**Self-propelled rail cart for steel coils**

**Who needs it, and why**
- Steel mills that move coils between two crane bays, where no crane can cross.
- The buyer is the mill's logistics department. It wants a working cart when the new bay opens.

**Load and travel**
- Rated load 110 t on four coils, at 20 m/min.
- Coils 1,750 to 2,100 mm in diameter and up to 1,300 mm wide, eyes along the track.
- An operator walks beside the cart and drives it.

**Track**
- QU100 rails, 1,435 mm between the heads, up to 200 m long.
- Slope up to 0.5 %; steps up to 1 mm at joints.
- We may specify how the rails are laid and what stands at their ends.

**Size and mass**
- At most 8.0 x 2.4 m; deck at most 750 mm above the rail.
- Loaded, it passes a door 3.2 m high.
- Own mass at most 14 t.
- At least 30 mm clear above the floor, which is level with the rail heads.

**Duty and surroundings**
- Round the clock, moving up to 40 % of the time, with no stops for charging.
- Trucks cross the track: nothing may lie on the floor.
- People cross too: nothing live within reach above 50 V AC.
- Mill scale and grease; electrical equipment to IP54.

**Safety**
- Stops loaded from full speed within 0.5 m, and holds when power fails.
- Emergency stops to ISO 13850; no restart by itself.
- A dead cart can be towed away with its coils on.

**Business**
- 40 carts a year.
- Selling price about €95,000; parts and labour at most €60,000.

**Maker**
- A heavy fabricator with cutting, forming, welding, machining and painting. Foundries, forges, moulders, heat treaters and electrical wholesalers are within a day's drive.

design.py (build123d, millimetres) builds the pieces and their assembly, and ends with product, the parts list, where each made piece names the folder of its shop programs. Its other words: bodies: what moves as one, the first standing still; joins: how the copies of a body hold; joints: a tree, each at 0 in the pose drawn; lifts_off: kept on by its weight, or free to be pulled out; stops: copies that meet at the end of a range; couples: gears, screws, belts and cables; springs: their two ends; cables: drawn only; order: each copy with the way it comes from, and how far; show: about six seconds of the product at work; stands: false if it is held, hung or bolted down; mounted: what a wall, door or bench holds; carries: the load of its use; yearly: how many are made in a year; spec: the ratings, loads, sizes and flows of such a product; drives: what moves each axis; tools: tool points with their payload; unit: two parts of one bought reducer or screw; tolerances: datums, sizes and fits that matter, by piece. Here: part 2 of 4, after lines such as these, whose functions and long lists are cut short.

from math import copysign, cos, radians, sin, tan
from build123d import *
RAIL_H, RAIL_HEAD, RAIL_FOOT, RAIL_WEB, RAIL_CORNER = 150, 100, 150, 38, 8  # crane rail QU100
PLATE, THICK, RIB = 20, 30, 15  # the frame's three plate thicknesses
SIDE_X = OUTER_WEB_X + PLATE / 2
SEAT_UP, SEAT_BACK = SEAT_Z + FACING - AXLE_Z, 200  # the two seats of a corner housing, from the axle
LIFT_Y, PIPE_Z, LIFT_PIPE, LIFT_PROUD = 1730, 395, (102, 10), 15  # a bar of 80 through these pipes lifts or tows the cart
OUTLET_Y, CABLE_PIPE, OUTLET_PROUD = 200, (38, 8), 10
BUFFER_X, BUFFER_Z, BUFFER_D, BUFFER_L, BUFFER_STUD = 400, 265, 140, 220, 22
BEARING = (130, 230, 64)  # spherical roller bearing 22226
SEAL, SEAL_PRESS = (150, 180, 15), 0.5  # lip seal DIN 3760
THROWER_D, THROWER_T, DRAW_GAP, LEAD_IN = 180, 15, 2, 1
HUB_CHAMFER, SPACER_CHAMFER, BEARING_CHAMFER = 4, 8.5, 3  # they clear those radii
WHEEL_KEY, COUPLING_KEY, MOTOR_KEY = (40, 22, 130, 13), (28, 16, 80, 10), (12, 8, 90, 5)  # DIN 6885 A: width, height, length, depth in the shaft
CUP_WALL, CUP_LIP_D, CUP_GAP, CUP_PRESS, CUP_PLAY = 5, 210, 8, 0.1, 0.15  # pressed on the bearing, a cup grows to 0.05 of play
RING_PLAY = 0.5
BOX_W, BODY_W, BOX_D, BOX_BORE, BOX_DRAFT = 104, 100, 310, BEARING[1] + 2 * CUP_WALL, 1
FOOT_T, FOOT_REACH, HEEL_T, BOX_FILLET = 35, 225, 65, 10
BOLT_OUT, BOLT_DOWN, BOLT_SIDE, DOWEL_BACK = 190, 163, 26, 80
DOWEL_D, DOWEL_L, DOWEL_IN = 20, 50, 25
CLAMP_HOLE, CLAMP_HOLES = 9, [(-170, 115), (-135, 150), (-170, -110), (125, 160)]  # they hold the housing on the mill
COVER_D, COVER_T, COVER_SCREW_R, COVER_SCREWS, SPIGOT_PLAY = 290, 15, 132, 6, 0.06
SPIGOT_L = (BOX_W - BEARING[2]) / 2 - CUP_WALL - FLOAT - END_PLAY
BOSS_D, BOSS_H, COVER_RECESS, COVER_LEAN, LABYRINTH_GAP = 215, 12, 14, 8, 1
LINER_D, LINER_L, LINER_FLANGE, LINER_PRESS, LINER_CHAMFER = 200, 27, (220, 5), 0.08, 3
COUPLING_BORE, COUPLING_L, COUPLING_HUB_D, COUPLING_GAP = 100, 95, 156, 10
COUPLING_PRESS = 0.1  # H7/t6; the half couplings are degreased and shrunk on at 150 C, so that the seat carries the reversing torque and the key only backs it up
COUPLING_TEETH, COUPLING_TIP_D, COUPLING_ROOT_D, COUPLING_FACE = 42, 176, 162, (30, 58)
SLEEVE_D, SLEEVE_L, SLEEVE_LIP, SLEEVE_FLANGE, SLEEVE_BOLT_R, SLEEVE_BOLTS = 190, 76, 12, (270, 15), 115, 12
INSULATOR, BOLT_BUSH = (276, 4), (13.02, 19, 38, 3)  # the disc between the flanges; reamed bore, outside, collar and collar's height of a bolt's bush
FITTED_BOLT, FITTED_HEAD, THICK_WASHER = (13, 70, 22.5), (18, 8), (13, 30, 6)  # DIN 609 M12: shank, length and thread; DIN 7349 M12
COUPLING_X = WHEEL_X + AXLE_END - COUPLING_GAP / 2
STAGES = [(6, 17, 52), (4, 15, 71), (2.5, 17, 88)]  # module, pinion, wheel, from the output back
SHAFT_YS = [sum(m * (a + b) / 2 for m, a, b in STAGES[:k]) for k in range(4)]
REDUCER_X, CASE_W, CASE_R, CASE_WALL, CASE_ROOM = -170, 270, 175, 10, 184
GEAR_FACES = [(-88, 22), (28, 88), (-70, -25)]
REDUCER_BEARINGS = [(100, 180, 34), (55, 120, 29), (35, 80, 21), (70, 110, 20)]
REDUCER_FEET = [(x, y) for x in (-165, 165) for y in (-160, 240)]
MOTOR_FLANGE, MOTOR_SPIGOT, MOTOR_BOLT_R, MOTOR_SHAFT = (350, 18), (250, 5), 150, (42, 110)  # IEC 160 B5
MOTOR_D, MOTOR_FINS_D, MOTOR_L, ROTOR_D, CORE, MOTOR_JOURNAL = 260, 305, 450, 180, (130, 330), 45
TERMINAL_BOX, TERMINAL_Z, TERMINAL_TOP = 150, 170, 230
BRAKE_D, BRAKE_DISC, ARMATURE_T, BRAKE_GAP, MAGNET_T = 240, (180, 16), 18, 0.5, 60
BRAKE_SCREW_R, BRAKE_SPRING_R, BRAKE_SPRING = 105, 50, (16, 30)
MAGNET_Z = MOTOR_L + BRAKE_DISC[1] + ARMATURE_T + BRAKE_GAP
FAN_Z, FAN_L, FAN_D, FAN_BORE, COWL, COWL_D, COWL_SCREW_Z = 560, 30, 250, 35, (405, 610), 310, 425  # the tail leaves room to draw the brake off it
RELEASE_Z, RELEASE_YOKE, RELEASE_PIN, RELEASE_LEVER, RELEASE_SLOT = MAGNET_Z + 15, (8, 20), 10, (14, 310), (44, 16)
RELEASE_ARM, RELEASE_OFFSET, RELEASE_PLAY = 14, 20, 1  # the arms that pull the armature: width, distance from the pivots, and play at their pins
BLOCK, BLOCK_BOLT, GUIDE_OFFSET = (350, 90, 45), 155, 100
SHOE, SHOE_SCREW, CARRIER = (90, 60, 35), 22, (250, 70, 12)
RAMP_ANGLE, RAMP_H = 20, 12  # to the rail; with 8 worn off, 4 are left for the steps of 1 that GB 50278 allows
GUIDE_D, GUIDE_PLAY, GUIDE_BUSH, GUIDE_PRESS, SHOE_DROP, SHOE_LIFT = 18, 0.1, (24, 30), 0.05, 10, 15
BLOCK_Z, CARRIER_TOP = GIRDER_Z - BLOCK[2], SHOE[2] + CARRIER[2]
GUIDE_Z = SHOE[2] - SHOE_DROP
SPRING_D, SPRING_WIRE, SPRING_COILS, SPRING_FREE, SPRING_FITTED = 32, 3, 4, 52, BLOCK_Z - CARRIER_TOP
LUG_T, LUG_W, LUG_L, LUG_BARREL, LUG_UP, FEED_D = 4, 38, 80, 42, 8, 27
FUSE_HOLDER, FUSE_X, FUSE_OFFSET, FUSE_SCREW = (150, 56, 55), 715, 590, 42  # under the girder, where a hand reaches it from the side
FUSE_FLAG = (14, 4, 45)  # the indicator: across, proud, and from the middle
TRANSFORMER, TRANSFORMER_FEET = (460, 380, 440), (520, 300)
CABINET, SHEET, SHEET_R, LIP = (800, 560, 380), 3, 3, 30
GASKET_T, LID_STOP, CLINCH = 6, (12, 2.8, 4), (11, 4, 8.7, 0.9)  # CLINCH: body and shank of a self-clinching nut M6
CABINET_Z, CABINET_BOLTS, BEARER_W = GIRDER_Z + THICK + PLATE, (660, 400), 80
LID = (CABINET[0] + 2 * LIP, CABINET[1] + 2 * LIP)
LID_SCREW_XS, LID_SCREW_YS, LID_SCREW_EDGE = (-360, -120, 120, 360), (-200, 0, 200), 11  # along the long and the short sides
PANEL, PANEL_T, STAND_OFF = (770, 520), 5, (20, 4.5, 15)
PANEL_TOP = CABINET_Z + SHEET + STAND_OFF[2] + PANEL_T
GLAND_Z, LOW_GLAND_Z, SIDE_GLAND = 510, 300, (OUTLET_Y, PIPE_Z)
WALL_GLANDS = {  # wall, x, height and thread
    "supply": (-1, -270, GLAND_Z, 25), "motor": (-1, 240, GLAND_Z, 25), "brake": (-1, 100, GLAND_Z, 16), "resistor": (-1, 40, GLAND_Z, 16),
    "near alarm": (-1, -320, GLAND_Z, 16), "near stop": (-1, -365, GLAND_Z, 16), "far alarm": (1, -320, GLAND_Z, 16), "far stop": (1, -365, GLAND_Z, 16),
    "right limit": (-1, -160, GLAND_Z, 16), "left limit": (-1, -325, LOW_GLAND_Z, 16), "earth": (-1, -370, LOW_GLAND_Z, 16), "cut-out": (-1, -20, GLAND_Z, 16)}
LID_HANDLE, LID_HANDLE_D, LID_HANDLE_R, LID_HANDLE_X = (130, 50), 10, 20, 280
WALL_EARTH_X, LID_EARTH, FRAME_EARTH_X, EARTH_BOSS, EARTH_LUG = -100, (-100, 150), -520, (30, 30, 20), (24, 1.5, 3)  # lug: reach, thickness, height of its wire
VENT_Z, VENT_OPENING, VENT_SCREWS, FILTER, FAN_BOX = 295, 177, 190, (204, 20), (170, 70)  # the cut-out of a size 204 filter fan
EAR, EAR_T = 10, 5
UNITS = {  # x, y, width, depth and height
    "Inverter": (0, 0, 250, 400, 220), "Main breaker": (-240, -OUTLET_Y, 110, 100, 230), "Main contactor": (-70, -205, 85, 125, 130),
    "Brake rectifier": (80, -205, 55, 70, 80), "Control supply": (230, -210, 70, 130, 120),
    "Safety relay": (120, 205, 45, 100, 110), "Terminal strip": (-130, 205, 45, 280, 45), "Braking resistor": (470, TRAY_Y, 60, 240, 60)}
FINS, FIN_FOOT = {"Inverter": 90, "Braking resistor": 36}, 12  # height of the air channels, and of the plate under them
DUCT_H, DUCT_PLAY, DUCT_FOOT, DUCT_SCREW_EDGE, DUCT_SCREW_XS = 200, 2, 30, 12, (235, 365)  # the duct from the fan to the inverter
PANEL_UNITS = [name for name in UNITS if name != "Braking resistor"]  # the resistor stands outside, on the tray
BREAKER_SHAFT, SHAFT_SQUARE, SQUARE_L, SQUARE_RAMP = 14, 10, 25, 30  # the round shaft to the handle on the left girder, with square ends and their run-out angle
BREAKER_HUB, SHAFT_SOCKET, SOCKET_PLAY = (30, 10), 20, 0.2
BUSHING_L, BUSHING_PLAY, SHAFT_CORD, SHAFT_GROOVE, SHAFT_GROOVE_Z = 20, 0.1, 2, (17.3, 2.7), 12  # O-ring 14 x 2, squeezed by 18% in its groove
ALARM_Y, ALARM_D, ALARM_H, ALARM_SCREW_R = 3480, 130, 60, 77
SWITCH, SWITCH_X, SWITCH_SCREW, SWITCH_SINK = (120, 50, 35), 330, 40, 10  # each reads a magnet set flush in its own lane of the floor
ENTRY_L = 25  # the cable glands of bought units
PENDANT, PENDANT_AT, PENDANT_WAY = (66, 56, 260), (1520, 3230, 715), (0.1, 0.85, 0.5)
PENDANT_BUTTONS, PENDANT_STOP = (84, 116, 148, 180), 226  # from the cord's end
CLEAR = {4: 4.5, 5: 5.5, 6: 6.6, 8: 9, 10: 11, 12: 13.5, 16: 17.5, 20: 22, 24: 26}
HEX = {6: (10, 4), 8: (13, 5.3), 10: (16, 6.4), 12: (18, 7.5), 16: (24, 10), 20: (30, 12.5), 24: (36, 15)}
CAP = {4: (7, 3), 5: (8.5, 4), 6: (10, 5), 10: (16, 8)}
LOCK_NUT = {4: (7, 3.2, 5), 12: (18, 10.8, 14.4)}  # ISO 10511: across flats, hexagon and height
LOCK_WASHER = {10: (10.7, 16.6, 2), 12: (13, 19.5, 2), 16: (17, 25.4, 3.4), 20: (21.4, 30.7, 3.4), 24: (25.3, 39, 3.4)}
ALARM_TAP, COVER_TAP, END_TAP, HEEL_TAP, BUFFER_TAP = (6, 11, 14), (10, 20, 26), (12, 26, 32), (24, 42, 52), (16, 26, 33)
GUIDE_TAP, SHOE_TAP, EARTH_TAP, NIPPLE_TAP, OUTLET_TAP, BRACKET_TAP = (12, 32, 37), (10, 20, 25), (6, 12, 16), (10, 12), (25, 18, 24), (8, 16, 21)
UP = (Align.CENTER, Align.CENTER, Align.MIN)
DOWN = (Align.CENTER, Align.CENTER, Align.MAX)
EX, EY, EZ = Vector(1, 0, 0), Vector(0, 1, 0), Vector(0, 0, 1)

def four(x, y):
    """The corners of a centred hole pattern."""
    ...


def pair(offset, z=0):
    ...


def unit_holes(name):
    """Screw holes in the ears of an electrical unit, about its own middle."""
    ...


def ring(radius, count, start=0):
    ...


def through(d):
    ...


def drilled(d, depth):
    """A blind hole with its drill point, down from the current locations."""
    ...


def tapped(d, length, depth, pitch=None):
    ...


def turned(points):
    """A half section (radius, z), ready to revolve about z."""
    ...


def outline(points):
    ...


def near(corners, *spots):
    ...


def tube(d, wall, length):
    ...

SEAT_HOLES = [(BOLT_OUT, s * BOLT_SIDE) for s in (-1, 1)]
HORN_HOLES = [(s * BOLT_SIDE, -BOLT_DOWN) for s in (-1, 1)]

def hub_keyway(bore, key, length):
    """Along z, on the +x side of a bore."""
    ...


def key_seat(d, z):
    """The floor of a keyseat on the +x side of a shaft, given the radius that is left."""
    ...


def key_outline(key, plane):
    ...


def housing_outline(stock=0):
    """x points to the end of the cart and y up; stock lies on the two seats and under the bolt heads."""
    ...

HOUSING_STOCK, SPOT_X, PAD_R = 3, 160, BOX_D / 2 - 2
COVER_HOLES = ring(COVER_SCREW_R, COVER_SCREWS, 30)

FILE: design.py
def cover_pads(face):
    """Half section of the raised seats for the two covers."""
    body = BODY_W / 2
    return turned([(0, -face), (PAD_R - face + body, -face), (PAD_R, -body), (PAD_R, body), (PAD_R - face + body, face), (0, face)])


def make_housing():
    """Corner bearing housing: one casting serves all eight places."""
    with BuildPart() as part:
        extrude(housing_outline(HOUSING_STOCK), BODY_W / 2, both=True, taper=BOX_DRAFT)
        revolve(cover_pads(BOX_W / 2), Axis.Z)
        split(bisect_by=Plane((0, SEAT_UP, 0), z_dir=-EY))
        split(bisect_by=Plane((-SEAT_BACK, 0, 0), z_dir=EX))
        with BuildSketch(), Locations((SPOT_X - BOX_FILLET, SEAT_UP - FOOT_T)):  # the flat under the bolt heads
            RectangleRounded(FOOT_REACH, FOOT_T, BOX_FILLET, align=(Align.MIN, Align.MAX))
        extrude(amount=BOX_W, both=True, mode=Mode.SUBTRACT)
        bore, face = BOX_BORE / 2, BOX_W / 2
        revolve(turned([(0, -face), (bore + LEAD_IN, -face), (bore, LEAD_IN - face), (bore, face - LEAD_IN), (bore + LEAD_IN, face), (0, face)]), Axis.Z, mode=Mode.SUBTRACT)
        with Locations(*[Plane((x, y, s * face), z_dir=s * EZ) for x, y in COVER_HOLES for s in (-1, 1)]):
            tapped(*COVER_TAP)
        with Locations(*[Plane((x, SEAT_UP, z), z_dir=EY) for x, z in SEAT_HOLES]):
            Cylinder(CLEAR[24] / 2, FOOT_T, align=DOWN, mode=Mode.SUBTRACT)
        with Locations(Plane((-DOWEL_BACK, SEAT_UP, 0), z_dir=EY)):
            drilled(DOWEL_D, DOWEL_IN + DRAW_GAP)
        with Locations(*[Plane((-SEAT_BACK, y, z), z_dir=-EX) for z, y in HORN_HOLES]):
            tapped(*HEEL_TAP)
        with Locations(Plane((BOX_D / 2, 0, 0), z_dir=EX)):
            tapped(*NIPPLE_TAP, BOX_D / 2 - bore + CUP_WALL, 1)
        with Locations(*CLAMP_HOLES):
            through(CLAMP_HOLE)
    return part.part


def cover_rim():
    """Half section from the spigot's end round the flange; z = 0 bears on the housing."""
    spigot, rim, c = (BOX_BORE - SPIGOT_PLAY) / 2, COVER_D / 2, LEAD_IN
    return [(spigot - c, -SPIGOT_L), (spigot, c - SPIGOT_L), (spigot, 0), (rim - c, 0), (rim, c), (rim, COVER_T - c), (rim - c, COVER_T)]


def cover_recess(stock=0):
    """Half section of the cast hollow over the end plate and its bolts."""
    mouth, corner = CUP_LIP_D / 2 + COVER_LEAN * stock / (SPIGOT_L + COVER_RECESS), (CUP_LIP_D / 2 - COVER_LEAN, COVER_RECESS)
    with BuildSketch(Plane.XZ) as section:
        Polygon((0, -SPIGOT_L - stock), (mouth, -SPIGOT_L - stock), corner, (0, COVER_RECESS), align=None)
        fillet(near(section.vertices(), corner), COVER_LEAN)
    return section.sketch


def make_blind_cover():
    boss, top = BOSS_D / 2, COVER_T + BOSS_H
    with BuildPart() as part:
        revolve(turned([*cover_rim(), (boss, COVER_T), (boss - BOSS_H, top), (0, top), (0, -SPIGOT_L)]), Axis.Z)
        revolve(cover_recess(), Axis.Z, mode=Mode.SUBTRACT)
        with Locations(*COVER_HOLES):
            through(CLEAR[10])
    return part.part


LINER_END, LINER_SEAT = COVER_T - LINER_L, COVER_T - LINER_FLANGE[1]
SEAL_FLOOR = LINER_END + SEAL[2]


def make_seal_cover():
    bore, recess, c = LINER_D / 2, (LINER_FLANGE[0] + RING_PLAY) / 2, LEAD_IN
    with BuildPart() as part:
        revolve(turned([*cover_rim(), (recess, COVER_T), (recess, LINER_SEAT), (bore + c, LINER_SEAT), (bore, LINER_SEAT - c), (bore, -SPIGOT_L)]), Axis.Z)
        with Locations(*COVER_HOLES):
            through(CLEAR[10])
    return part.part


def make_seal_liner():
    """Laminate: it holds the lip seal and forms the labyrinth, so that scale must bridge 20 mm to join the live axle to the frame"""
    gap, seat, outside, flange, c = SEAL[0] / 2 + LABYRINTH_GAP, SEAL[1] / 2, (LINER_D + LINER_PRESS) / 2, LINER_FLANGE[0] / 2, LEAD_IN
    with BuildPart() as part:
        revolve(turned([(outside - c, LINER_END), (outside, LINER_END + c), (outside, LINER_SEAT), (flange, LINER_SEAT), (flange, COVER_T), (gap + LINER_CHAMFER, COVER_T),
                        (gap, COVER_T - LINER_CHAMFER), (gap, SEAL_FLOOR), (seat, SEAL_FLOOR), (seat, LINER_END + c), (seat + c, LINER_END)]), Axis.Z)
    return part.part


def make_lip_seal():
    """Its back, z = 0, faces the bearing: the lip keeps scale out, and lifts to let spent grease out through the labyrinth"""
    bore, outside, w = SEAL[0] / 2, (SEAL[1] + SEAL_PRESS) / 2, SEAL[2]
    with BuildPart() as part:
        revolve(turned([(outside, 0), (outside, -w), (outside - 3, -w), (outside - 3, -3), (bore + 5, -3), (bore + 3, 3 - w), (bore, 4 - w), (bore, 5 - w), (bore + 2, 0)]), Axis.Z)
    return part.part


RACE_R, RACE_PLAY, INNER_RING_D = 105, 0.1, 156


def make_bearing_outer():
    with BuildPart() as part:
        Cylinder(BEARING[1] / 2, BEARING[2])
        chamfer(part.edges().filter_by(GeomType.CIRCLE), 2)
        Sphere(RACE_R, mode=Mode.SUBTRACT)
    return part.part


def make_bearing_inner():
    """The inner ring with its two rows of rollers."""
    bore, shoulder, half, c = BEARING[0] / 2, INNER_RING_D / 2, BEARING[2] / 2, BEARING_CHAMFER
    with BuildPart() as part:
        Sphere(RACE_R - RACE_PLAY)
        Cylinder(RACE_R, BEARING[2] - 8, mode=Mode.INTERSECT)
        revolve(turned([(shoulder + 8, -1), (RACE_R, -3), (RACE_R, 3), (shoulder + 8, 1)]), Axis.Z, mode=Mode.SUBTRACT)
        Cylinder(shoulder, BEARING[2])
        revolve(turned([(0, -half), (bore + c, -half), (bore, c - half), (bore, half - c), (bore + c, half), (0, half)]), Axis.Z, mode=Mode.SUBTRACT)
    return part.part


def make_grease_nipple():
    with BuildPart() as part:
        revolve(turned([(0, -6), (5, -6), (5, 0), (2.4, 0), (2.4, 8), (3.25, 9), (3.25, 10.5), (2, 12), (0, 12)]), Axis.Z)
        with BuildSketch():
            RegularPolygon(5.5, 6, major_radius=False)
        extrude(amount=4)
    return part.part


def make_key(key):
    with BuildPart() as part:
        extrude(key_outline(key, Plane.XY), key[1])
    return part.part


def make_buffer():
    with BuildPart() as part:
        Cylinder(BUFFER_D / 2, BUFFER_L, align=UP)
        fillet(part.edges().sort_by(Axis.Z)[-1], 12)
        with Locations((0, 0, BUFFER_L)):
            Cone(BUFFER_D / 2 - 30, BUFFER_D / 2 - 22, 8, align=DOWN, mode=Mode.SUBTRACT)
        Cylinder(BUFFER_TAP[0] / 2, BUFFER_STUD, align=DOWN)
    return part.part


# ---------------------------------------------------------------- Bought drive units
# The reducer's z axis lies along its output shaft, its x points to the motor and its y up.

def coupling_teeth(play=0):
    tip, root, step = COUPLING_TIP_D / 2 + play, COUPLING_ROOT_D / 2 + play, 360 / COUPLING_TEETH
    tooth = [(root, -0.3), (tip, -0.15), (tip, 0.15), (root, 0.3)]
    return [(r * cos(radians((k + f) * step)), r * sin(radians((k + f) * step))) for k in range(COUPLING_TEETH) for r, f in tooth]


def make_coupling_hub():
    bore, c = COUPLING_BORE / 2, BEARING_CHAMFER
    with BuildPart() as part:
        Cylinder(COUPLING_HUB_D / 2, COUPLING_L, align=UP)
        extrude(outline(coupling_teeth()).moved(Location((0, 0, COUPLING_FACE[0]))), COUPLING_FACE[1] - COUPLING_FACE[0])
        revolve(turned([(0, 0), (bore, 0), (bore, COUPLING_L - c), (bore + c, COUPLING_L), (0, COUPLING_L)]), Axis.Z, mode=Mode.SUBTRACT)
        with Locations((0, 0, COUPLING_L / 2)):
            hub_keyway(COUPLING_BORE, COUPLING_KEY, COUPLING_L)
    return part.part


SLEEVE_HOLES = ring(SLEEVE_BOLT_R, SLEEVE_BOLTS, 180 / SLEEVE_BOLTS)


def make_coupling_sleeve():
    """One of two flanged steel halves; with their bolts out, a wheel set or the geared motor comes down alone."""
    with BuildPart() as part:
        Cylinder(SLEEVE_D / 2, SLEEVE_L, align=UP)
        chamfer(part.edges().sort_by(Axis.Z)[-1], 4)
        Cylinder(SLEEVE_FLANGE[0] / 2, SLEEVE_FLANGE[1], align=UP)
        extrude(outline(coupling_teeth(0.2)), SLEEVE_L - SLEEVE_LIP, mode=Mode.SUBTRACT)
        through(COUPLING_HUB_D + 0.2)
        with Locations(*SLEEVE_HOLES):
            through(BOLT_BUSH[1])
    return part.part


def make_coupling_insulator():
    """With the bolts' bushes it keeps the live axle off the reducer."""
    with BuildPart() as part:
        Cylinder(INSULATOR[0] / 2, INSULATOR[1])
        with Locations(*SLEEVE_HOLES):
            through(BOLT_BUSH[0])
    return part.part


def make_coupling_bush():
    bore, outside, collar, height = BOLT_BUSH
    with BuildPart() as part:
        Cylinder(collar / 2, height, align=UP)
        Cylinder(outside / 2, SLEEVE_FLANGE[1], align=DOWN)
        through(bore)
    return part.part


def make_fitted_bolt():
    """DIN 609: its ground shank passes both bushes and the disc, and ends in the far washer."""
    shank, length, threaded = FITTED_BOLT
    with BuildPart() as part:
        add(hexagon(*FITTED_HEAD))
        Cylinder(shank / 2, length - threaded, align=DOWN)
        Cylinder(6, length, align=DOWN)
        chamfer(part.edges().sort_by(Axis.Z)[0], 0.6)
    return part.part


CASE_BEARINGS = [(k, s, size) for k, sizes in enumerate([(0, 0), (1, 1), (2, 2), (2, 3)]) for s, size in zip((-1, 1), sizes)]  # shaft, side, size
SPLIT_T, SPLIT_LAND, SHAFT_PLAY = 16, 30, 0.1
MOTOR_BOLTS = ring(MOTOR_BOLT_R, 4, 45)
MOTOR_TAP_L = 30


def reducer_case(side):
    """The upper (1) or lower (-1) half, parted on the plane of the shafts."""
    span, body, face = SHAFT_YS[3], CASE_ROOM / 2 + CASE_WALL, CASE_W / 2
    with BuildPart() as part:
        with BuildSketch():
            with Locations((span / 2, 0)):
                SlotCenterToCenter(span, 2 * CASE_R)
        extrude(amount=body, both=True)
        with Locations((span / 2, 0)):
            Box(span + 2 * (CASE_R + SPLIT_LAND), 2 * SPLIT_T, CASE_W - 10)
        for k, size in enumerate((0, 1, 2, 3)):
            with Locations((SHAFT_YS[k], 0)):
                Cylinder(REDUCER_BEARINGS[size][1] / 2 + 14, CASE_W)
        with Locations((span, 0)):
            Cylinder(MOTOR_FLANGE[0] / 2, face, align=UP)
        feet_z, feet_x = REDUCER_FEET[-1][0], sorted({y for _, y in REDUCER_FEET})
        with Locations(*[(x, SEAT_UP) for x in feet_x]):
            Box(2 * THICK, THICK, 2 * (feet_z + THICK), align=(Align.CENTER, Align.MAX, Align.CENTER))
            Box(2 * THICK, SEAT_UP, 2 * body, align=(Align.CENTER, Align.MAX, Align.CENTER))
        with Locations(*[Plane((x, side * SPLIT_T, z), z_dir=side * EY) for x in (-CASE_R - SPLIT_LAND / 2, span + CASE_R + SPLIT_LAND / 2) for z in (-115, 115)]):
            add(hexagon(*HEX[12]))
        with BuildSketch():
            with Locations((span / 2, 0)):
                SlotCenterToCenter(span, 2 * (CASE_R - CASE_WALL))
        extrude(amount=CASE_ROOM / 2, both=True, mode=Mode.SUBTRACT)
        for k, s, size in CASE_BEARINGS:
            with Locations(Plane((SHAFT_YS[k], 0, 0), z_dir=s * EZ)):
                Cylinder(REDUCER_BEARINGS[size][1] / 2, CASE_ROOM / 2 + REDUCER_BEARINGS[size][2], align=UP, mode=Mode.SUBTRACT)
        Cylinder(COUPLING_BORE / 2 + SHAFT_PLAY, CASE_W, mode=Mode.SUBTRACT)
        with Locations((span, 0, face)):
            Cylinder(MOTOR_SPIGOT[0] / 2, MOTOR_SPIGOT[1] + 1, align=DOWN, mode=Mode.SUBTRACT)
            Cylinder(REDUCER_BEARINGS[3][0] / 2 + SHAFT_PLAY, face, align=DOWN, mode=Mode.SUBTRACT)
            with Locations(*MOTOR_BOLTS):
                Cylinder(8, MOTOR_TAP_L, align=DOWN, mode=Mode.SUBTRACT)
        with Locations(*[Plane((y, SEAT_UP, x), z_dir=EY) for x, y in REDUCER_FEET]):
            Cylinder(CLEAR[20] / 2, THICK, align=DOWN, mode=Mode.SUBTRACT)
        split(bisect_by=Plane((0, 0, 0), z_dir=side * EY))
    return part.part


def make_reducer_case():
    return reducer_case(1)


def make_reducer_sump():
    return reducer_case(-1)


def make_reducer_bearing(size):
    d, outside, w = REDUCER_BEARINGS[size]
    a, b, race = d / 2 + 0.05, outside / 2, (outside - d) / 8
    with BuildPart() as part:
        revolve(turned([(a, 0), (a + race, 0), (a + race, 3), (b - race, 3), (b - race, 0), (b, 0), (b, w), (b - race, w), (b - race, w - 3), (a + race, w - 3), (a + race, w), (a, w)]), Axis.Z)
    return part.part


def reducer_shaft(k):
    """Shaft k from the output, with its wheel and its pinion drawn as their pitch cylinders."""
    with BuildPart() as part:
        for _, s, size in [b for b in CASE_BEARINGS if b[0] == k]:
            d, _, w = REDUCER_BEARINGS[size]
            with Locations(Plane.XY.offset(-20) if s > 0 else Plane((0, 0, -20), z_dir=-EZ)):
                Cylinder(d / 2, CASE_ROOM / 2 + w - 1 + 20 * s, align=UP)
            with Locations((0, 0, s * (CASE_ROOM / 2 - 1.6))):
                Cylinder(d / 2 + 3, 3)
        for stage, teeth in [(k, 2)] * (k < 3) + [(k - 1, 1)] * (k > 0):
            low, high = GEAR_FACES[stage]
            with Locations((0, 0, low)):
                Cylinder(STAGES[stage][0] * STAGES[stage][teeth] / 2 - 0.2, high - low, align=UP)
    return part.part


OUTPUT_END = COUPLING_X - COUPLING_GAP / 2
OUTPUT_KEY_SEATS = [key_seat(COUPLING_BORE / 2 - COUPLING_KEY[3], s * (OUTPUT_END - COUPLING_L / 2) - REDUCER_X) for s in (1, -1)]


def make_reducer_output():
    with BuildPart() as part:
        add(reducer_shaft(0))
        with Locations((0, 0, -REDUCER_X)):
            Cylinder((COUPLING_BORE + COUPLING_PRESS) / 2, 2 * OUTPUT_END)
        for seat in OUTPUT_KEY_SEATS:
            extrude(key_outline(COUPLING_KEY, seat), COUPLING_KEY[1], mode=Mode.SUBTRACT)
    return part.part


def make_reducer_input():
    """The first pinion, with a hollow end for the motor's shaft."""
    mouth = CASE_W / 2 - MOTOR_SPIGOT[1] - 2
    with BuildPart() as part:
        add(reducer_shaft(3))
        Cylinder(REDUCER_BEARINGS[3][0] / 2, mouth, align=UP)
        with Locations((0, 0, CASE_W / 2 - 2)):
            Cylinder(MOTOR_SHAFT[0] / 2, 2 * MOTOR_SHAFT[1], mode=Mode.SUBTRACT)
            hub_keyway(MOTOR_SHAFT[0], MOTOR_KEY, 2 * MOTOR_SHAFT[1])
    return part.part


# The motor's z axis runs from its flange to its fan; its x points to the terminal box.
BRAKE_SCREWS, BRAKE_SPRINGS, BRAKE_TAP_L = ring(BRAKE_SCREW_R, 3, 60), ring(BRAKE_SPRING_R, 6), 20
COWL_SCREWS = [Plane((x, y, COWL_SCREW_Z), z_dir=(x, y, 0)) for x, y in ring(COWL_D / 2, 4, 45)]
COWL_T, COWL_TAP_L, BOX_ENTRY = 2, 14, 35
MOTOR_KEY_SEAT = key_seat(MOTOR_SHAFT[0] / 2 - MOTOR_KEY[3], -MOTOR_SHAFT[1] / 2 - 5)


def entry(thread):
    """A bought unit's own cable gland, at the current locations."""
    Cylinder(GLANDS[thread][0] / 2, ENTRY_L, align=UP)


def feed_entry():
    Cylinder(FEED_D / 2 + 7, ENTRY_L, align=UP)


def make_motor_stator():
    """Finned frame with flange, end shields, winding and terminal box."""
    frame, journal, bore = MOTOR_D / 2, MOTOR_JOURNAL / 2 + 0.05, ROTOR_D / 2
    with BuildPart() as part:
        Cylinder(MOTOR_FLANGE[0] / 2, MOTOR_FLANGE[1], align=UP)
        with Locations(*MOTOR_BOLTS):
            through(19)
        Cylinder(MOTOR_SPIGOT[0] / 2 - 0.02, MOTOR_SPIGOT[1], align=DOWN)
        Cylinder(frame, MOTOR_L, align=UP)
        with Locations(*[Rotation(0, 0, a + b) for a in range(0, 360, 90) for b in range(-30, 31, 10)]), Locations((0, 0, 60)):
            Box(MOTOR_FINS_D / 2, 5, COWL[0] - 60, align=(Align.MIN, Align.CENTER, Align.MIN))
        with Locations((0, 0, TERMINAL_Z)):
            Box(TERMINAL_TOP - 10, TERMINAL_BOX - 10, TERMINAL_BOX - 10, align=(Align.MIN, Align.CENTER, Align.CENTER))
            with Locations((TERMINAL_TOP, 0, 0)):
                Box(15, TERMINAL_BOX, TERMINAL_BOX, align=(Align.MAX, Align.CENTER, Align.CENTER))
        for side, thread in ((1, 25), (-1, 16)):
            with Locations(Plane((TERMINAL_TOP, 0, TERMINAL_Z + side * BOX_ENTRY), z_dir=EX)):
                entry(thread)
        with Locations(*[screw.offset(-COWL_T) for screw in COWL_SCREWS]):
            Cylinder(9, 30, align=DOWN)
            Cylinder(3, COWL_TAP_L, align=DOWN, mode=Mode.SUBTRACT)
        with Locations((0, 0, COWL_SCREW_Z - 15)):
            add(tube(COWL_D + 20, 10 + COWL_T, 30), mode=Mode.SUBTRACT)
        heads = [(frame - 10, 35), (frame - 10, CORE[0] - 10), (frame - 16, CORE[0] - 10), (frame - 16, CORE[0] - 65), (bore + 4, CORE[0] - 65), (bore + 4, CORE[0]), (bore, CORE[0])]
        room = [(0, -MOTOR_SPIGOT[1]), (journal, -MOTOR_SPIGOT[1]), (journal, 35), *heads]
        revolve(turned(room + [(r, sum(CORE) - z) for r, z in room[:1:-1]] + [(journal, MOTOR_L), (0, MOTOR_L)]), Axis.Z, mode=Mode.SUBTRACT)
        with Locations(*[(x, y, MOTOR_L) for x, y in BRAKE_SCREWS]):
            Cylinder(5, BRAKE_TAP_L, align=DOWN, mode=Mode.SUBTRACT)
    return part.part


TAIL_D, TAIL_FLAT, TAIL_TAP_L, TAIL_END = 40, 4, 24, FAN_Z + FAN_L


def flatted(d, length):
    """The motor's tail has flats, which drive the brake disc and the fan."""
    with BuildSketch() as sketch:
        Circle(d / 2)
        with Locations((d / 2 - TAIL_FLAT, 0)):
            Rectangle(d, d, align=(Align.MIN, Align.CENTER), mode=Mode.SUBTRACT)
    return extrude(sketch.sketch, length, mode=Mode.PRIVATE)


def make_motor_rotor():
    shaft, journal, cage, end = MOTOR_SHAFT[0] / 2, MOTOR_JOURNAL / 2, ROTOR_D / 2 - 0.5, sum(CORE) - 35
    with BuildPart() as part:
        revolve(turned([(0, -MOTOR_SHAFT[1]), (shaft - 1, -MOTOR_SHAFT[1]), (shaft, 1 - MOTOR_SHAFT[1]), (shaft, -MOTOR_SPIGOT[1]), (journal, -MOTOR_SPIGOT[1]), (journal, 35.2),
                        (30, 35.2), (30, CORE[0]), (cage, CORE[0]), (cage, CORE[1]), (30, CORE[1]), (30, end - 0.2), (journal, end - 0.2), (journal, MOTOR_L), (0, MOTOR_L)]), Axis.Z)
        extrude(key_outline(MOTOR_KEY, MOTOR_KEY_SEAT), MOTOR_KEY[1], mode=Mode.SUBTRACT)
        with Locations((0, 0, MOTOR_L)):
            add(flatted(TAIL_D, FAN_Z - MOTOR_L))
            add(flatted(FAN_BORE, TAIL_END - MOTOR_L))
        with Locations((0, 0, TAIL_END)):
            Cylinder(6, TAIL_TAP_L, align=DOWN, mode=Mode.SUBTRACT)
    return part.part


def make_motor_fan():
    with BuildPart() as part:
        Cylinder(FAN_D / 2, 4, align=UP)
        Cylinder(32, FAN_L, align=UP)
        with PolarLocations(0, 9):
            Box(FAN_D / 2 - 1, 4, FAN_L - 5, align=(Align.MIN, Align.CENTER, Align.MIN))
        add(flatted(FAN_BORE, FAN_L), mode=Mode.SUBTRACT)
    return part.part


BRAKE_LEAD_Z = MAGNET_Z + MAGNET_T / 2


def make_motor_cowl():
    """One of two halves: the girder leaves no room to draw a whole cowl off the brake."""
    with BuildPart() as part:
        revolve(turned([(COWL_D / 2, COWL[0]), (COWL_D / 2, COWL[1] - 30), (COWL_D / 2 - 30, COWL[1]), (0, COWL[1]), (0, COWL[1] - COWL_T),
                        (COWL_D / 2 - 31, COWL[1] - COWL_T), (COWL_D / 2 - COWL_T, COWL[1] - 31), (COWL_D / 2 - COWL_T, COWL[0])]), Axis.Z)
        with Locations(*[(x, 0, COWL[1]) for x in range(-96, 97, 16)]):
            Box(10, 140, 3 * COWL_T, mode=Mode.SUBTRACT)
        with Locations(*COWL_SCREWS):
            Cylinder(CLEAR[6] / 2, 4 * COWL_T, mode=Mode.SUBTRACT)
        with Locations(Plane((0, 0, BRAKE_LEAD_Z), z_dir=EX)):
            Cylinder(6, 2 * COWL_D, mode=Mode.SUBTRACT)
        with BuildSketch(Plane((0, 0, RELEASE_Z), EZ, EY)):
            SlotOverall(*RELEASE_SLOT)
        extrude(amount=COWL_D, mode=Mode.SUBTRACT)
        split(bisect_by=Plane((0, 0, 0), z_dir=EY))
    return part.part


def make_brake_disc():
    d, t = BRAKE_DISC
    with BuildPart() as part:
        revolve(turned([(0, 0.1), (35, 0.1), (35, 5), (60, 5), (60, 0), (d / 2, 0), (d / 2, t), (60, t), (60, t - 5), (35, t - 5), (35, t + 14), (0, t + 14)]), Axis.Z)
        add(flatted(TAIL_D, t + 14), mode=Mode.SUBTRACT)
    return part.part


BRAKE_SLEEVE = (18, 3.5, MAGNET_Z - MOTOR_L)


def make_brake_armature():
    with BuildPart() as part:
        add(tube(BRAKE_D, BRAKE_D / 2 - 38, ARMATURE_T))
        with Locations(*BRAKE_SCREWS):
            through(BRAKE_SLEEVE[0] + 0.2)
        with Locations(*[Plane((s * (BRAKE_D / 2 - RELEASE_PIN), RELEASE_OFFSET, ARMATURE_T / 2), z_dir=s * EX) for s in (-1, 1)]):
            Cylinder(RELEASE_PIN / 2 + RELEASE_PLAY, RELEASE_PIN, align=UP, mode=Mode.SUBTRACT)
    return part.part


def make_brake_magnet():
    """The coil body, with the potted coil in its face and pockets for the springs."""
    with BuildPart() as part:
        add(tube(BRAKE_D, BRAKE_D / 2 - 36, MAGNET_T))
        add(tube(184, 28, 2), mode=Mode.SUBTRACT)
        with Locations(*BRAKE_SCREWS):
            through(CLEAR[10])
        with Locations(*BRAKE_SPRINGS):
            Cylinder(BRAKE_SPRING[0] / 2 + 0.5, BRAKE_SPRING[1] - BRAKE_GAP, align=UP, mode=Mode.SUBTRACT)
        with Locations(*[Plane((s * BRAKE_D / 2, 0, RELEASE_Z - MAGNET_Z), z_dir=s * EX) for s in (-1, 1)]):
            Cylinder(RELEASE_PIN / 2, RELEASE_PIN, align=DOWN, mode=Mode.SUBTRACT)
    return part.part


def make_brake_release():
    """Held by hand, the lever draws the armature off; it has no catch, so the brake's springs pull it back when it is let go."""
    (t, width), r, reach = RELEASE_YOKE, BRAKE_D / 2 + 1, RELEASE_Z - MAGNET_Z + BRAKE_GAP + ARMATURE_T / 2
    with BuildPart() as part:
        with Locations((0, 0, -width / 2)):
            add(tube(2 * (r + t), t, width))
        split(bisect_by=Plane((0, -RELEASE_PIN, 0), z_dir=EY))
        with Locations(*[Plane((s * (BRAKE_D / 2 - RELEASE_PIN), 0, 0), z_dir=s * EX) for s in (-1, 1)]):
            Cylinder(RELEASE_PIN / 2, RELEASE_PIN + t / 2, align=UP)
        with Locations(*[(s * (r + t / 2), RELEASE_OFFSET) for s in (-1, 1)]):
            Box(t, RELEASE_ARM, reach + RELEASE_ARM / 2, align=DOWN)
        with Locations(*[Plane((s * (BRAKE_D / 2 - RELEASE_PIN + RELEASE_PLAY), RELEASE_OFFSET, -reach), z_dir=s * EX) for s in (-1, 1)]):
            Cylinder(RELEASE_PIN / 2, RELEASE_PIN + t / 2, align=UP)
        with Locations(Plane((0, r + t / 2, 0), z_dir=EY)):
            Cylinder(RELEASE_LEVER[0] / 2, RELEASE_LEVER[1] - r - t / 2, align=UP)
    return part.part


# ---------------------------------------------------------------- Current collector
# x runs along the rail.

def make_collector_block():
    """Insulates the collector from the girder; z = 0 is its underside."""
    with BuildPart() as part:
        Box(*BLOCK, align=UP)
        with Locations(*pair(BLOCK_BOLT)):
            through(CLEAR[12])
        with Locations(*[Plane(spot, z_dir=-EZ) for spot in pair(GUIDE_OFFSET)]):
            tapped(*GUIDE_TAP)
    return part.part


GUIDE_L, GUIDE_RUN = BLOCK_Z - GUIDE_Z, SHOE_DROP + GUIDE_BUSH[1] + SHOE_LIFT


def make_guide_sleeve():
    bore, run, stop = CLEAR[12] / 2, (GUIDE_D - GUIDE_PLAY) / 2, GUIDE_BUSH[0] / 2
    with BuildPart() as part:
        revolve(turned([(bore, 0), (run - 0.5, 0), (run, 0.5), (run, GUIDE_RUN), (stop, GUIDE_RUN), (stop, GUIDE_L), (bore, GUIDE_L)]), Axis.Z)
    return part.part


def make_guide_bush():
    """ISO 4379, long enough that the carrier does not cock on its guides."""
    outside = GUIDE_BUSH[0] + GUIDE_PRESS
    with BuildPart() as part:
        Cylinder(outside / 2, GUIDE_BUSH[1], align=UP)
        chamfer(part.edges().filter_by(GeomType.CIRCLE), 0.5)
        through(GUIDE_D)
    return part.part


def make_shoe_carrier():
    with BuildPart() as part:
        Box(*CARRIER, align=UP)
        with Locations(*pair(GUIDE_OFFSET)):
            through(GUIDE_BUSH[0])
        with Locations(*pair(SHOE_SCREW)):
            through(CLEAR[10])
    return part.part


SHOE_L = SHOE[0] + 2 * RAMP_H / tan(radians(RAMP_ANGLE))


def make_shoe():
    """A ramp at each end of its sole leads it over the rail joints."""
    sole, end = SHOE[0] / 2, SHOE_L / 2
    with BuildPart() as part:
        with BuildSketch(Plane.XZ):
            Polygon((-sole, 0), (sole, 0), (end, RAMP_H), (end, SHOE[2]), (-end, SHOE[2]), (-end, RAMP_H), align=None)
        extrude(amount=SHOE[1] / 2, both=True)
        with Locations(*pair(SHOE_SCREW, SHOE[2])):
            tapped(*SHOE_TAP)
    return part.part


def make_shoe_spring():
    return tube(SPRING_D, SPRING_WIRE, SPRING_FITTED)


def make_cable_lug():
    with BuildPart() as part:
        with BuildSketch():
            with Locations((0, LUG_W / 2)):
                SlotOverall(2 * LUG_W, LUG_W, rotation=90)
            Circle(CLEAR[10] / 2, mode=Mode.SUBTRACT)
        extrude(amount=LUG_T)
        with Locations(Plane((0, LUG_L, LUG_UP), z_dir=EY)):
            Cylinder(FEED_D / 2, LUG_BARREL, align=DOWN)
    return part.part

def make_fuse_holder():
    """A shut case for one bolt-down fuse, with a gland at each end and an indicator that faces outward; z = 0 lies against the girder."""
    length, width, height = FUSE_HOLDER
    with BuildPart() as part:
        Box(length, width, height, align=UP)
        chamfer(part.edges().group_by(Axis.Z)[-1], 3)
        Box(3 * EAR, 2 * (FUSE_SCREW + EAR), EAR_T, align=UP)
        with Locations((0, -FUSE_SCREW), (0, FUSE_SCREW)):
            through(CLEAR[8])
        with Locations(*[Plane((s * length / 2, 0, height / 2), z_dir=s * EX) for s in (-1, 1)]):
            feed_entry()
        with Locations(Plane((FUSE_FLAG[2], width / 2, height / 2), z_dir=EY)):
            Cylinder(FUSE_FLAG[0] / 2, FUSE_FLAG[1], align=UP)
    return part.part


def make_earth_lug():
    reach, t, up = EARTH_LUG
    with BuildPart() as part:
        with BuildSketch():
            with Locations((5, 0)):
                SlotOverall(22, 12)
            Circle(CLEAR[6] / 2, mode=Mode.SUBTRACT)
        extrude(amount=t)
        with Locations(Plane((reach, 0, up), z_dir=EX)):
            Cylinder(up - 0.2, reach / 2, align=DOWN)
    return part.part


# ---------------------------------------------------------------- Cabinet

def bent_section(points, bends):
    """A strip of cabinet sheet from its outline, with the inner and outer corner of each bend rounded."""
    with BuildSketch() as section:
        with BuildLine():
            Polyline(*points, close=True)
        make_face()
        fillet(near(section.vertices(), *[inner for inner, _ in bends]), SHEET_R)
        fillet(near(section.vertices(), *[outer for _, outer in bends]), SHEET_R + SHEET)
    return section.sketch


LID_SIDE_HOLES = [(x, s * (LID[1] / 2 - LID_SCREW_EDGE)) for x in LID_SCREW_XS for s in (-1, 1)]
LID_END_HOLES = {s: [(s * (LID[0] / 2 - LID_SCREW_EDGE), y) for y in LID_SCREW_YS] for s in (-1, 1)}
LID_HOLES = LID_SIDE_HOLES + LID_END_HOLES[-1] + LID_END_HOLES[1]
GLAND_HOLE = {16: 16.5, 25: 25.5}
WALL_EARTH = (WALL_EARTH_X, CABINET[1] / 2, GLAND_Z - CABINET_Z)


def make_cabinet_body():
    """Floor and long walls in one U, with outward lips for the lid."""
    w, h, lip, t = CABINET[1] / 2, CABINET[2], LID[1] / 2, SHEET
    half = [(w, 0), (w, h - t), (lip, h - t), (lip, h), (w - t, h), (w - t, t)]
    bends = [((s * (w - t), t), (s * w, 0)) for s in (-1, 1)] + [((s * w, h - t), (s * (w - t), h)) for s in (-1, 1)]
    with BuildPart() as part:
        extrude(Plane.YZ * bent_section(half + [(-y, z) for y, z in half[::-1]], bends), CABINET[0] / 2, both=True)
        with Locations(*four(*CABINET_BOLTS)):
            through(CLEAR[10])
        with Locations(*[(x, y, h) for x, y in LID_SIDE_HOLES]):
            Cylinder(CLINCH[2] / 2, 4 * t, mode=Mode.SUBTRACT)
        with Locations(Plane(WALL_EARTH, z_dir=EY)):
            through(CLINCH[2])
        for wall, x, z, thread in WALL_GLANDS.values():
            with Locations(Plane((x, wall * w, z - CABINET_Z), z_dir=EY)):
                through(GLAND_HOLE[thread])
    return part.part


VENT_AT = (0, VENT_Z - CABINET_Z)
VENT_HOLES = [(VENT_AT[0] + x, VENT_AT[1] + y) for x, y in four(VENT_SCREWS, VENT_SCREWS)]
SIDE_GLAND_AT = (SIDE_GLAND[0], SIDE_GLAND[1] - CABINET_Z)
LIP_HOLES = [(y, CABINET[2], LIP - LID_SCREW_EDGE) for y in LID_SCREW_YS]


def make_cabinet_end():
    """z = 0 is its inner face and y points up; its lip points outward."""
    h, t = CABINET[2], SHEET
    strip = bent_section([(0, 0), (h, 0), (h, LIP), (h - t, LIP), (h - t, t), (0, t)], [((h - t, t), (h, 0))])
    with BuildPart() as part:
        extrude(Plane.YZ * strip, LID[1] / 2, both=True)
        with BuildSketch():
            with Locations(VENT_AT):
                RectangleRounded(VENT_OPENING, VENT_OPENING, EAR)
        extrude(amount=t, mode=Mode.SUBTRACT)
        with Locations(*VENT_HOLES):
            through(CLEAR[4])
        with Locations(SIDE_GLAND_AT):
            through(GLAND_HOLE[25])
        with Locations(*[Plane(spot, z_dir=EY) for spot in LIP_HOLES]):
            Cylinder(CLINCH[2] / 2, 4 * t, mode=Mode.SUBTRACT)
    return part.part


def make_cabinet_lid():
    with BuildPart() as part:
        with BuildSketch():
            RectangleRounded(*LID, EAR)
            with Locations(*LID_HOLES):
                Circle(CLEAR[6] / 2, mode=Mode.SUBTRACT)
            with Locations(LID_EARTH):
                Circle(CLINCH[2] / 2, mode=Mode.SUBTRACT)
        extrude(amount=SHEET)
    return part.part


def make_lid_handle():
    span, height = LID_HANDLE
    with BuildPart() as part:
        with BuildLine(Plane.XZ):
            FilletPolyline((0, 0), (0, height), (span, height), (span, 0), radius=LID_HANDLE_R)
        with BuildSketch():
            Circle(LID_HANDLE_D / 2)
        sweep()
    return part.part


def make_lid_gasket():
    """Drawn at its full thickness; the lid squeezes it by a third, down to the stops."""
    with BuildPart() as part:
        with BuildSketch():
            RectangleRounded(*LID, EAR)
            RectangleRounded(CABINET[0] + 4 * SHEET, CABINET[1] + 2 * SHEET, EAR, mode=Mode.SUBTRACT)
            with Locations(*LID_HOLES):
                Circle(LID_STOP[0] / 2 + 0.5, mode=Mode.SUBTRACT)
        extrude(amount=GASKET_T)
    return part.part


DUCT_W = UNITS["Inverter"][2] + 2 * (DUCT_PLAY + SHEET)
DUCT_XS = (UNITS["Inverter"][0] + UNITS["Inverter"][3] / 2 + DUCT_PLAY, CABINET[0] / 2 - DUCT_PLAY)
DUCT_HOLES = [(x, s * (DUCT_W / 2 + DUCT_FOOT - DUCT_SCREW_EDGE)) for x in DUCT_SCREW_XS for s in (-1, 1)]
DUCT_GLAND_X = CABINET[0] / 2 + SHEET - FAN_BOX[1] / 2


def make_air_duct():
    """A hood from the fan's wall to the inverter's inlet: the heat sink gets outside air only. The origin is the middle of the panel."""
    w, h, foot, t = DUCT_W / 2, DUCT_H, DUCT_W / 2 + DUCT_FOOT, SHEET
    half = [(w - t, h - t), (w - t, 0), (foot, 0), (foot, t), (w, t), (w, h)]
    bends = [((s * (w - t), h - t), (s * w, h)) for s in (-1, 1)] + [((s * w, t), (s * (w - t), 0)) for s in (-1, 1)]
    with BuildPart() as part:
        extrude(Plane.YZ.offset(DUCT_XS[0]) * bent_section(half + [(-y, z) for y, z in half[::-1]], bends), DUCT_XS[1] - DUCT_XS[0], dir=EX)
        with Locations(*DUCT_HOLES):
            through(CLEAR[5])
        with Locations((DUCT_GLAND_X, 0, h)):
            through(GLAND_HOLE[16])
    return part.part


UNIT_HOLES = [(UNITS[name][0] - y, UNITS[name][1] + x) for name in PANEL_UNITS for x, y in unit_holes(name)]
PANEL_HOLES = UNIT_HOLES + DUCT_HOLES


def make_panel():
    with BuildPart() as part:
        with BuildSketch():
            RectangleRounded(*PANEL, EAR)
        extrude(amount=-PANEL_T)
        with Locations(*four(*CABINET_BOLTS)):
            through(CLEAR[10])
        with Locations(*PANEL_HOLES):
            through(5)
    return part.part


def make_stand_off():
    return tube(*STAND_OFF)


BREAKER_HUB_X = UNITS["Main breaker"][0] - UNITS["Main breaker"][3] / 2 - BREAKER_HUB[1]
BREAKER_SHAFT_L = SIDE_X + OUTLET_PROUD + BREAKER_HUB_X + SHAFT_SOCKET


def square_socket(depth):
    """For an end of the breaker's shaft, down from the current locations."""
    Box(SHAFT_SQUARE + SOCKET_PLAY, SHAFT_SQUARE + SOCKET_PLAY, depth, align=DOWN, mode=Mode.SUBTRACT)


def make_unit(name):
    """A catalogue unit: a foot with ears, its case, and what marks its kind."""
    _, _, w, d, h = UNITS[name]
    with BuildPart() as part:
        Box(w, d + 4 * EAR, EAR_T, align=UP)
        with Locations(*unit_holes(name)):
            through(CLEAR[5])
        Box(w, d, h, align=UP)
        with Locations((0, 0, h)):
            if name == "Inverter":
                Box(70, 110, 14, align=UP)  # keypad
            elif name == "Terminal strip":
                with GridLocations(0, 20, 1, 15):
                    Box(w, 1.5, 20, align=DOWN, mode=Mode.SUBTRACT)  # between the terminals
            elif name != "Braking resistor":
                Box(w - 12, d / 4, 8, align=UP)  # name strip between the terminal rows
        if name == "Main breaker":
            with Locations(Plane((0, d / 2 + BREAKER_HUB[1], PIPE_Z - PANEL_TOP), EX, EY)):  # its rotary drive
                Cylinder(BREAKER_HUB[0] / 2, BREAKER_HUB[1], align=DOWN)
                square_socket(SHAFT_SOCKET)
        if name in FINS:
            with Locations((0, 0, FIN_FOOT)), GridLocations(12, 0, int(w / 12) - 1, 1):
                Box(7, d, FINS[name], align=UP, mode=Mode.SUBTRACT)
    return part.part


def make_exit_filter():
    """A louvred frame on a seal, outside the wall; the filter mat behind the louvres is not drawn"""
    size, depth = FILTER
    with BuildPart() as part:
        with BuildSketch():
            RectangleRounded(size, size, 6)
            with Locations(*four(VENT_SCREWS, VENT_SCREWS)):
                Circle(CLEAR[4] / 2, mode=Mode.SUBTRACT)
        extrude(amount=depth)
        with Locations(Location((0, 0, depth / 2), (30, 0, 0))):
            with Locations(*[(0, k * 14 * cos(radians(30)), -k * 14 * sin(radians(30))) for k in range(-5, 6)]):
                Box(FAN_BOX[0] - 10, 8, 2 * depth, mode=Mode.SUBTRACT)
    return part.part


def make_cabinet_fan():
    """The same frame, with the fan behind it."""
    size, depth = FAN_BOX
    with BuildPart() as part:
        add(make_exit_filter())
        with BuildSketch():
            Circle(size / 2)
            Circle(size / 2 - 3, mode=Mode.SUBTRACT)
            Circle(30)
            with PolarLocations(0, 7):
                Rectangle(size / 2 - 1, 6, align=(Align.MIN, Align.CENTER))
        extrude(amount=-depth)
    return part.part


GLANDS = {16: (20, 8, 22, 10), 25: (30, 10, 30, 18.5)}  # across flats, thread length, height, bore


def make_gland(thread):
    flats, length, height, bore = GLANDS[thread]
    with BuildPart() as part:
        add(hexagon(flats, 5))
        Cylinder(flats / 2 - 1, height, align=UP)
        Cylinder(thread / 2, length, align=DOWN)
        through(bore)
    return part.part


def make_shaft_bushing():
    """Guides and seals the breaker's shaft in the cabinet's wall."""
    flats, length, _, _ = GLANDS[25]
    with BuildPart() as part:
        add(hexagon(flats, 5))
        Cylinder(flats / 2 - 1, BUSHING_L, align=UP)
        Cylinder(25 / 2, length, align=DOWN)
        through(BREAKER_SHAFT + BUSHING_PLAY)
        with Locations((0, 0, SHAFT_GROOVE_Z)):
            Cylinder(SHAFT_GROOVE[0] / 2, SHAFT_GROOVE[1], mode=Mode.SUBTRACT)
    return part.part


def make_shaft_o_ring():
    with BuildPart() as part:
        Torus((BREAKER_SHAFT + SHAFT_CORD) / 2, SHAFT_CORD / 2)
    return part.part


def make_lock_nut(thread):
    with BuildPart() as part:
        add(hexagon(GLANDS[thread][0], 4))
        through(thread)
    return part.part


# ---------------------------------------------------------------- Other bought electrical units

TRANSFORMER_FOOT_T, TRANSFORMER_RIB = 8, 20
LOW_BOX, HIGH_BOX, HIGH_X, TERMINAL_BOX_Z = (110, 200, 160), (140, 30, 120), -140, 180


def make_transformer():
    """Cast in resin in a ribbed case, with a shut 36 V terminal box on each side (one pole for each rail) and one for 480 V, which holds the taps."""
    w, d, h = TRANSFORMER
    with BuildPart() as part:
        with Locations(*[(0, s * TRANSFORMER_FEET[1] / 2) for s in (-1, 1)]):
            Box(TRANSFORMER_FEET[0] + 50, 60, TRANSFORMER_FOOT_T, align=UP)
        with Locations(*four(*TRANSFORMER_FEET)):
            through(CLEAR[12])
        with Locations((0, 0, TRANSFORMER_FOOT_T)):
            Box(w, d - 2 * TRANSFORMER_RIB, h - TRANSFORMER_FOOT_T, align=UP)
            with GridLocations(40, 0, 11, 1):
                Box(6, d, h - TRANSFORMER_FOOT_T, align=UP)
        for s in (-1, 1):
            with Locations((s * (w + LOW_BOX[0]) / 2, 0, TERMINAL_BOX_Z)):
                Box(*LOW_BOX)
                with Locations(*[Plane((0, end * LOW_BOX[1] / 2, 0), z_dir=end * EY) for end in (-1, 1)]):
                    feed_entry()
        with Locations(Plane((HIGH_X, d / 2 - TRANSFORMER_RIB + HIGH_BOX[1], TERMINAL_BOX_Z), EX, EY)):
            Box(HIGH_BOX[0], HIGH_BOX[2], HIGH_BOX[1], align=DOWN)
            entry(25)
    return part.part


ALARM_FOOT_T, ALARM_DOME = 8, 150


def make_alarm():
    """Sounder base, beacon and wire guard; z = 0 lies against the deck. It hangs behind the window in the end beam."""
    r = ALARM_D / 2
    with BuildPart() as part:
        Cylinder(ALARM_SCREW_R + EAR, ALARM_FOOT_T, align=UP)
        with Locations(*ring(ALARM_SCREW_R, 3, 90)):
            through(CLEAR[6])
        top = ALARM_H + ALARM_DOME
        revolve(turned([(0, 0), (r, 0), (r, ALARM_H), (r - 15, ALARM_H), (r - 17, top - 50), (r - 28, top - 25), (r - 48, top - 14), (0, top - 12)]), Axis.Z)
        with Locations(*[Plane((s * (r - 5), 0, ALARM_H / 2), z_dir=s * EX) for s in (-1, 1)]):
            entry(16)
        with Locations((0, 0, ALARM_H + 40), (0, 0, ALARM_H + 90)):
            add(tube(ALARM_D - 2, 6, 4))
        with PolarLocations(0, 3):
            with Locations((0, 0, ALARM_H)):
                add(guard_hoop(r - 2, ALARM_DOME))
    return part.part


def guard_hoop(r, height):
    outer = [(r, 0), (r, height - 40), (r - 35, height)]
    inner = [(r - 37, height - 4), (r - 4, height - 42), (r - 4, 0)]
    points = outer + [(-x, z) for x, z in outer[::-1]] + [(-x, z) for x, z in inner[::-1]] + inner
    return extrude(turned(points), 2, both=True, mode=Mode.PRIVATE)


def make_limit_switch():
    with BuildPart() as part:
        Box(*SWITCH, align=UP)
        fillet(part.edges().filter_by(Axis.Z), 5)
        with Locations(*pair(SWITCH_SCREW, SWITCH[2])):
            CounterBoreHole(CLEAR[6] / 2, CAP[6][0] / 2 + 0.5, SWITCH_SINK)
        with Locations(Plane((SWITCH[0] / 2, 0, SWITCH[2] / 2), z_dir=EX)):
            entry(16)
    return part.part


OUTLET_THREAD_L, SOCKET_L, PLUG_L, PLUG_THREAD_L, PLUG_EXIT = 14, 25, 38, 13, (50, 25)


def make_socket():
    """Twelve poles, keyed; it screws into the cable pipe."""
    with BuildPart() as part:
        add(hexagon(42, 10))
        Cylinder(18, SOCKET_L, align=UP)
        Cylinder(OUTLET_TAP[0] / 2, OUTLET_THREAD_L, align=DOWN)
    return part.part


def make_plug():
    """Its ring nut screws on the socket; the cord leaves toward +x."""
    with BuildPart() as part:
        Cylinder(23, PLUG_L, align=UP)
        fillet(part.edges().sort_by(Axis.Z)[-1], 10)
        Cylinder(18, PLUG_THREAD_L, align=UP, mode=Mode.SUBTRACT)
        with Locations(Plane((0, 0, PLUG_EXIT[1]), z_dir=EX)):
            Cylinder(12, PLUG_EXIT[0], align=UP)
    return part.part


def make_breaker_shaft():
    """Bright round bar, on which the O-ring runs; the flats of its square ends run out in ramps, which lead it through the ring."""
    r, flat = BREAKER_SHAFT / 2, SHAFT_SQUARE / 2
    end = [(flat, 0), (r + 1, 0), (r + 1, SQUARE_L + (r + 1 - flat) / tan(radians(SQUARE_RAMP))), (flat, SQUARE_L)]
    with BuildPart() as part:
        Cylinder(r, BREAKER_SHAFT_L, align=UP)
        for points in (end, [(x, BREAKER_SHAFT_L - z) for x, z in end]):
            cut = extrude(turned(points), r, both=True, mode=Mode.PRIVATE)
            with PolarLocations(0, 4):
                add(cut, mode=Mode.SUBTRACT)
    return part.part


def make_breaker_handle():
    """Switches the cart off from outside, resets the breaker and takes a padlock; it stays inside the deck's edge."""
    with BuildPart() as part:
        Cylinder(36, 18, align=UP)
        Box(16, 70, 46, align=UP)
        Cylinder(OUTLET_TAP[0] / 2, OUTLET_THREAD_L, align=DOWN)
        square_socket(OUTLET_THREAD_L)
        with Locations(Plane((0, 22, 34), z_dir=EX)):
            through(8)
    return part.part


def make_stop_button():
    with BuildPart() as part:
        Cylinder(30, 20, align=UP)
        revolve(turned([(0, 20), (14, 20), (14, 35), (20, 35), (20, 42), (12, 47), (0, 48)]), Axis.Z)
        Cylinder(OUTLET_TAP[0] / 2, OUTLET_THREAD_L, align=DOWN)
    return part.part


def make_pendant():
    """Start and reset, slow, reverse, forward, and the stop mushroom; the cord comes in at z = 0."""
    w, d, length = PENDANT
    with BuildPart() as part:
        Cone(9, 16, 60, align=UP)
        with BuildSketch(Plane.XY.offset(60)):
            RectangleRounded(w, d, 14)
        extrude(amount=length - 60)
        chamfer(part.edges().group_by(Axis.Z)[-1], 6)
        with Locations(*[Plane((0, d / 2, z), z_dir=EY) for z in PENDANT_BUTTONS]):
            Cylinder(12, 6, align=UP)
        with Locations(Plane((0, d / 2, PENDANT_STOP), z_dir=EY)):
            Cylinder(18, 20, align=UP)
    return part.part


# ---------------------------------------------------------------- Standard parts

def hexagon(flats, height):
    with BuildPart() as part:
        with BuildSketch():
            RegularPolygon(flats / 2, 6, major_radius=False)
        extrude(amount=height)
    return part.part


def make_bolt(d, length):
    """ISO 4017."""
    with BuildPart() as part:
        add(hexagon(*HEX[d]))
        revolve(turned([(0, 0), (0, -length), (d / 2 - 0.6, -length), (d / 2, 0.6 - length), (d / 2, 0)]), Axis.Z)
    return part.part


def make_cap_screw(d, length):
    """ISO 4762."""
    with BuildPart() as part:
        Cylinder(CAP[d][0] / 2, d, align=UP)
        Cylinder(d / 2, length, align=DOWN)
        with Locations((0, 0, d / 2)):
            add(hexagon(CAP[d][1], d), mode=Mode.SUBTRACT)
    return part.part


def make_flat_screw(d, length):
    """ISO 10642."""
    with BuildPart() as part:
        revolve(turned([(0, 0), (0, -length), (d / 2, -length), (d / 2, -0.62 * d), (1.12 * d, 0)]), Axis.Z)
        with Locations((0, 0, -d / 3)):
            add(hexagon(round(d * 0.65), d), mode=Mode.SUBTRACT)
    return part.part


def make_washer(bore, outside, t):
    return tube(outside, (outside - bore) / 2, t)


def make_nylon_nut(d):
    """ISO 10511."""
    flats, body, height = LOCK_NUT[d]
    with BuildPart() as part:
        add(hexagon(flats, body))
        Cylinder(0.46 * flats, height, align=UP)
        through(d)
    return part.part


def make_clinch_nut():
    body, height, shank, depth = CLINCH
    with BuildPart() as part:
        Cylinder(body / 2, height, align=UP)
        Cylinder(shank / 2, depth, align=DOWN)
        through(6)
    return part.part


def make_dowel():
    """ISO 2338."""
    with BuildPart() as part:
        Cylinder(DOWEL_D / 2, DOWEL_L, align=UP)
        chamfer(part.edges().filter_by(GeomType.CIRCLE), 2)
    return part.part


# ---------------------------------------------------------------- Where the pieces go, how they are joined, and in which order

PLACES, JOINS = {}, []
SIDES = (1, -1)
CORNERS = [(sx, sy) for sy in (-1, 1) for sx in SIDES]  # the driven end first
END_EDGE_BEAMS = dict(zip(CORNERS, ("Edge beam right", "Edge beam near stop", "Edge beam left", "Edge beam far stop")))


def point(x, y, z):
    return (x, y, z + RAIL_H)


def place(x, y, z, x_dir=EX, z_dir=EZ):
    return Plane(point(x, y, z), x_dir, z_dir).location


def along(x, y, z, way=1):
    """Upright, with its own x along the track."""
    return place(x, y, z, way * EY, way * EX)


def across(x, y, z, way=1):
    """Upright, with its own x across the track."""
    return place(x, y, z, way * EX, -way * EY)


def facing(at, z, way):
    """z along the axis of at, turned end for end if way is -1."""
    return at * Location((0, 0, z), (0 if way > 0 else 180, 0, 0))


def spots(at, points, z=0):
    return [at * Location((p[0], p[1], z)) for p in points]


def put(piece, *places):
    """Enters copies of a piece and gives their names."""
    known = PLACES.setdefault(piece, [])
    known += places
    return [f"{piece}-{k + 1}" for k in range(len(known) - len(places), len(known))]


def join(how, copies, others):
    JOINS.extend([a, b, how] for a in copies for b in others)


def step(copies, way=None, travel=0, *then):
    """then: further moves on the way out."""
    if then:
        return {"put": copies, "path": [list(move) for move in (way * travel, *then)]}
    return {"put": copies, "from": list(way), "travel": travel} if way else {"put": copies}


def group(name, steps):
    return {"group": name, "steps": steps}


def locked(bolt, d, seats, *way):
    """Bolts on wedge-locking washers. Gives the two steps."""
    return [step(put(f"Lock washer M{d}", *seats), *way), step(put(bolt, *[facing(seat, LOCK_WASHER[d][2], 1) for seat in seats]), *way)]
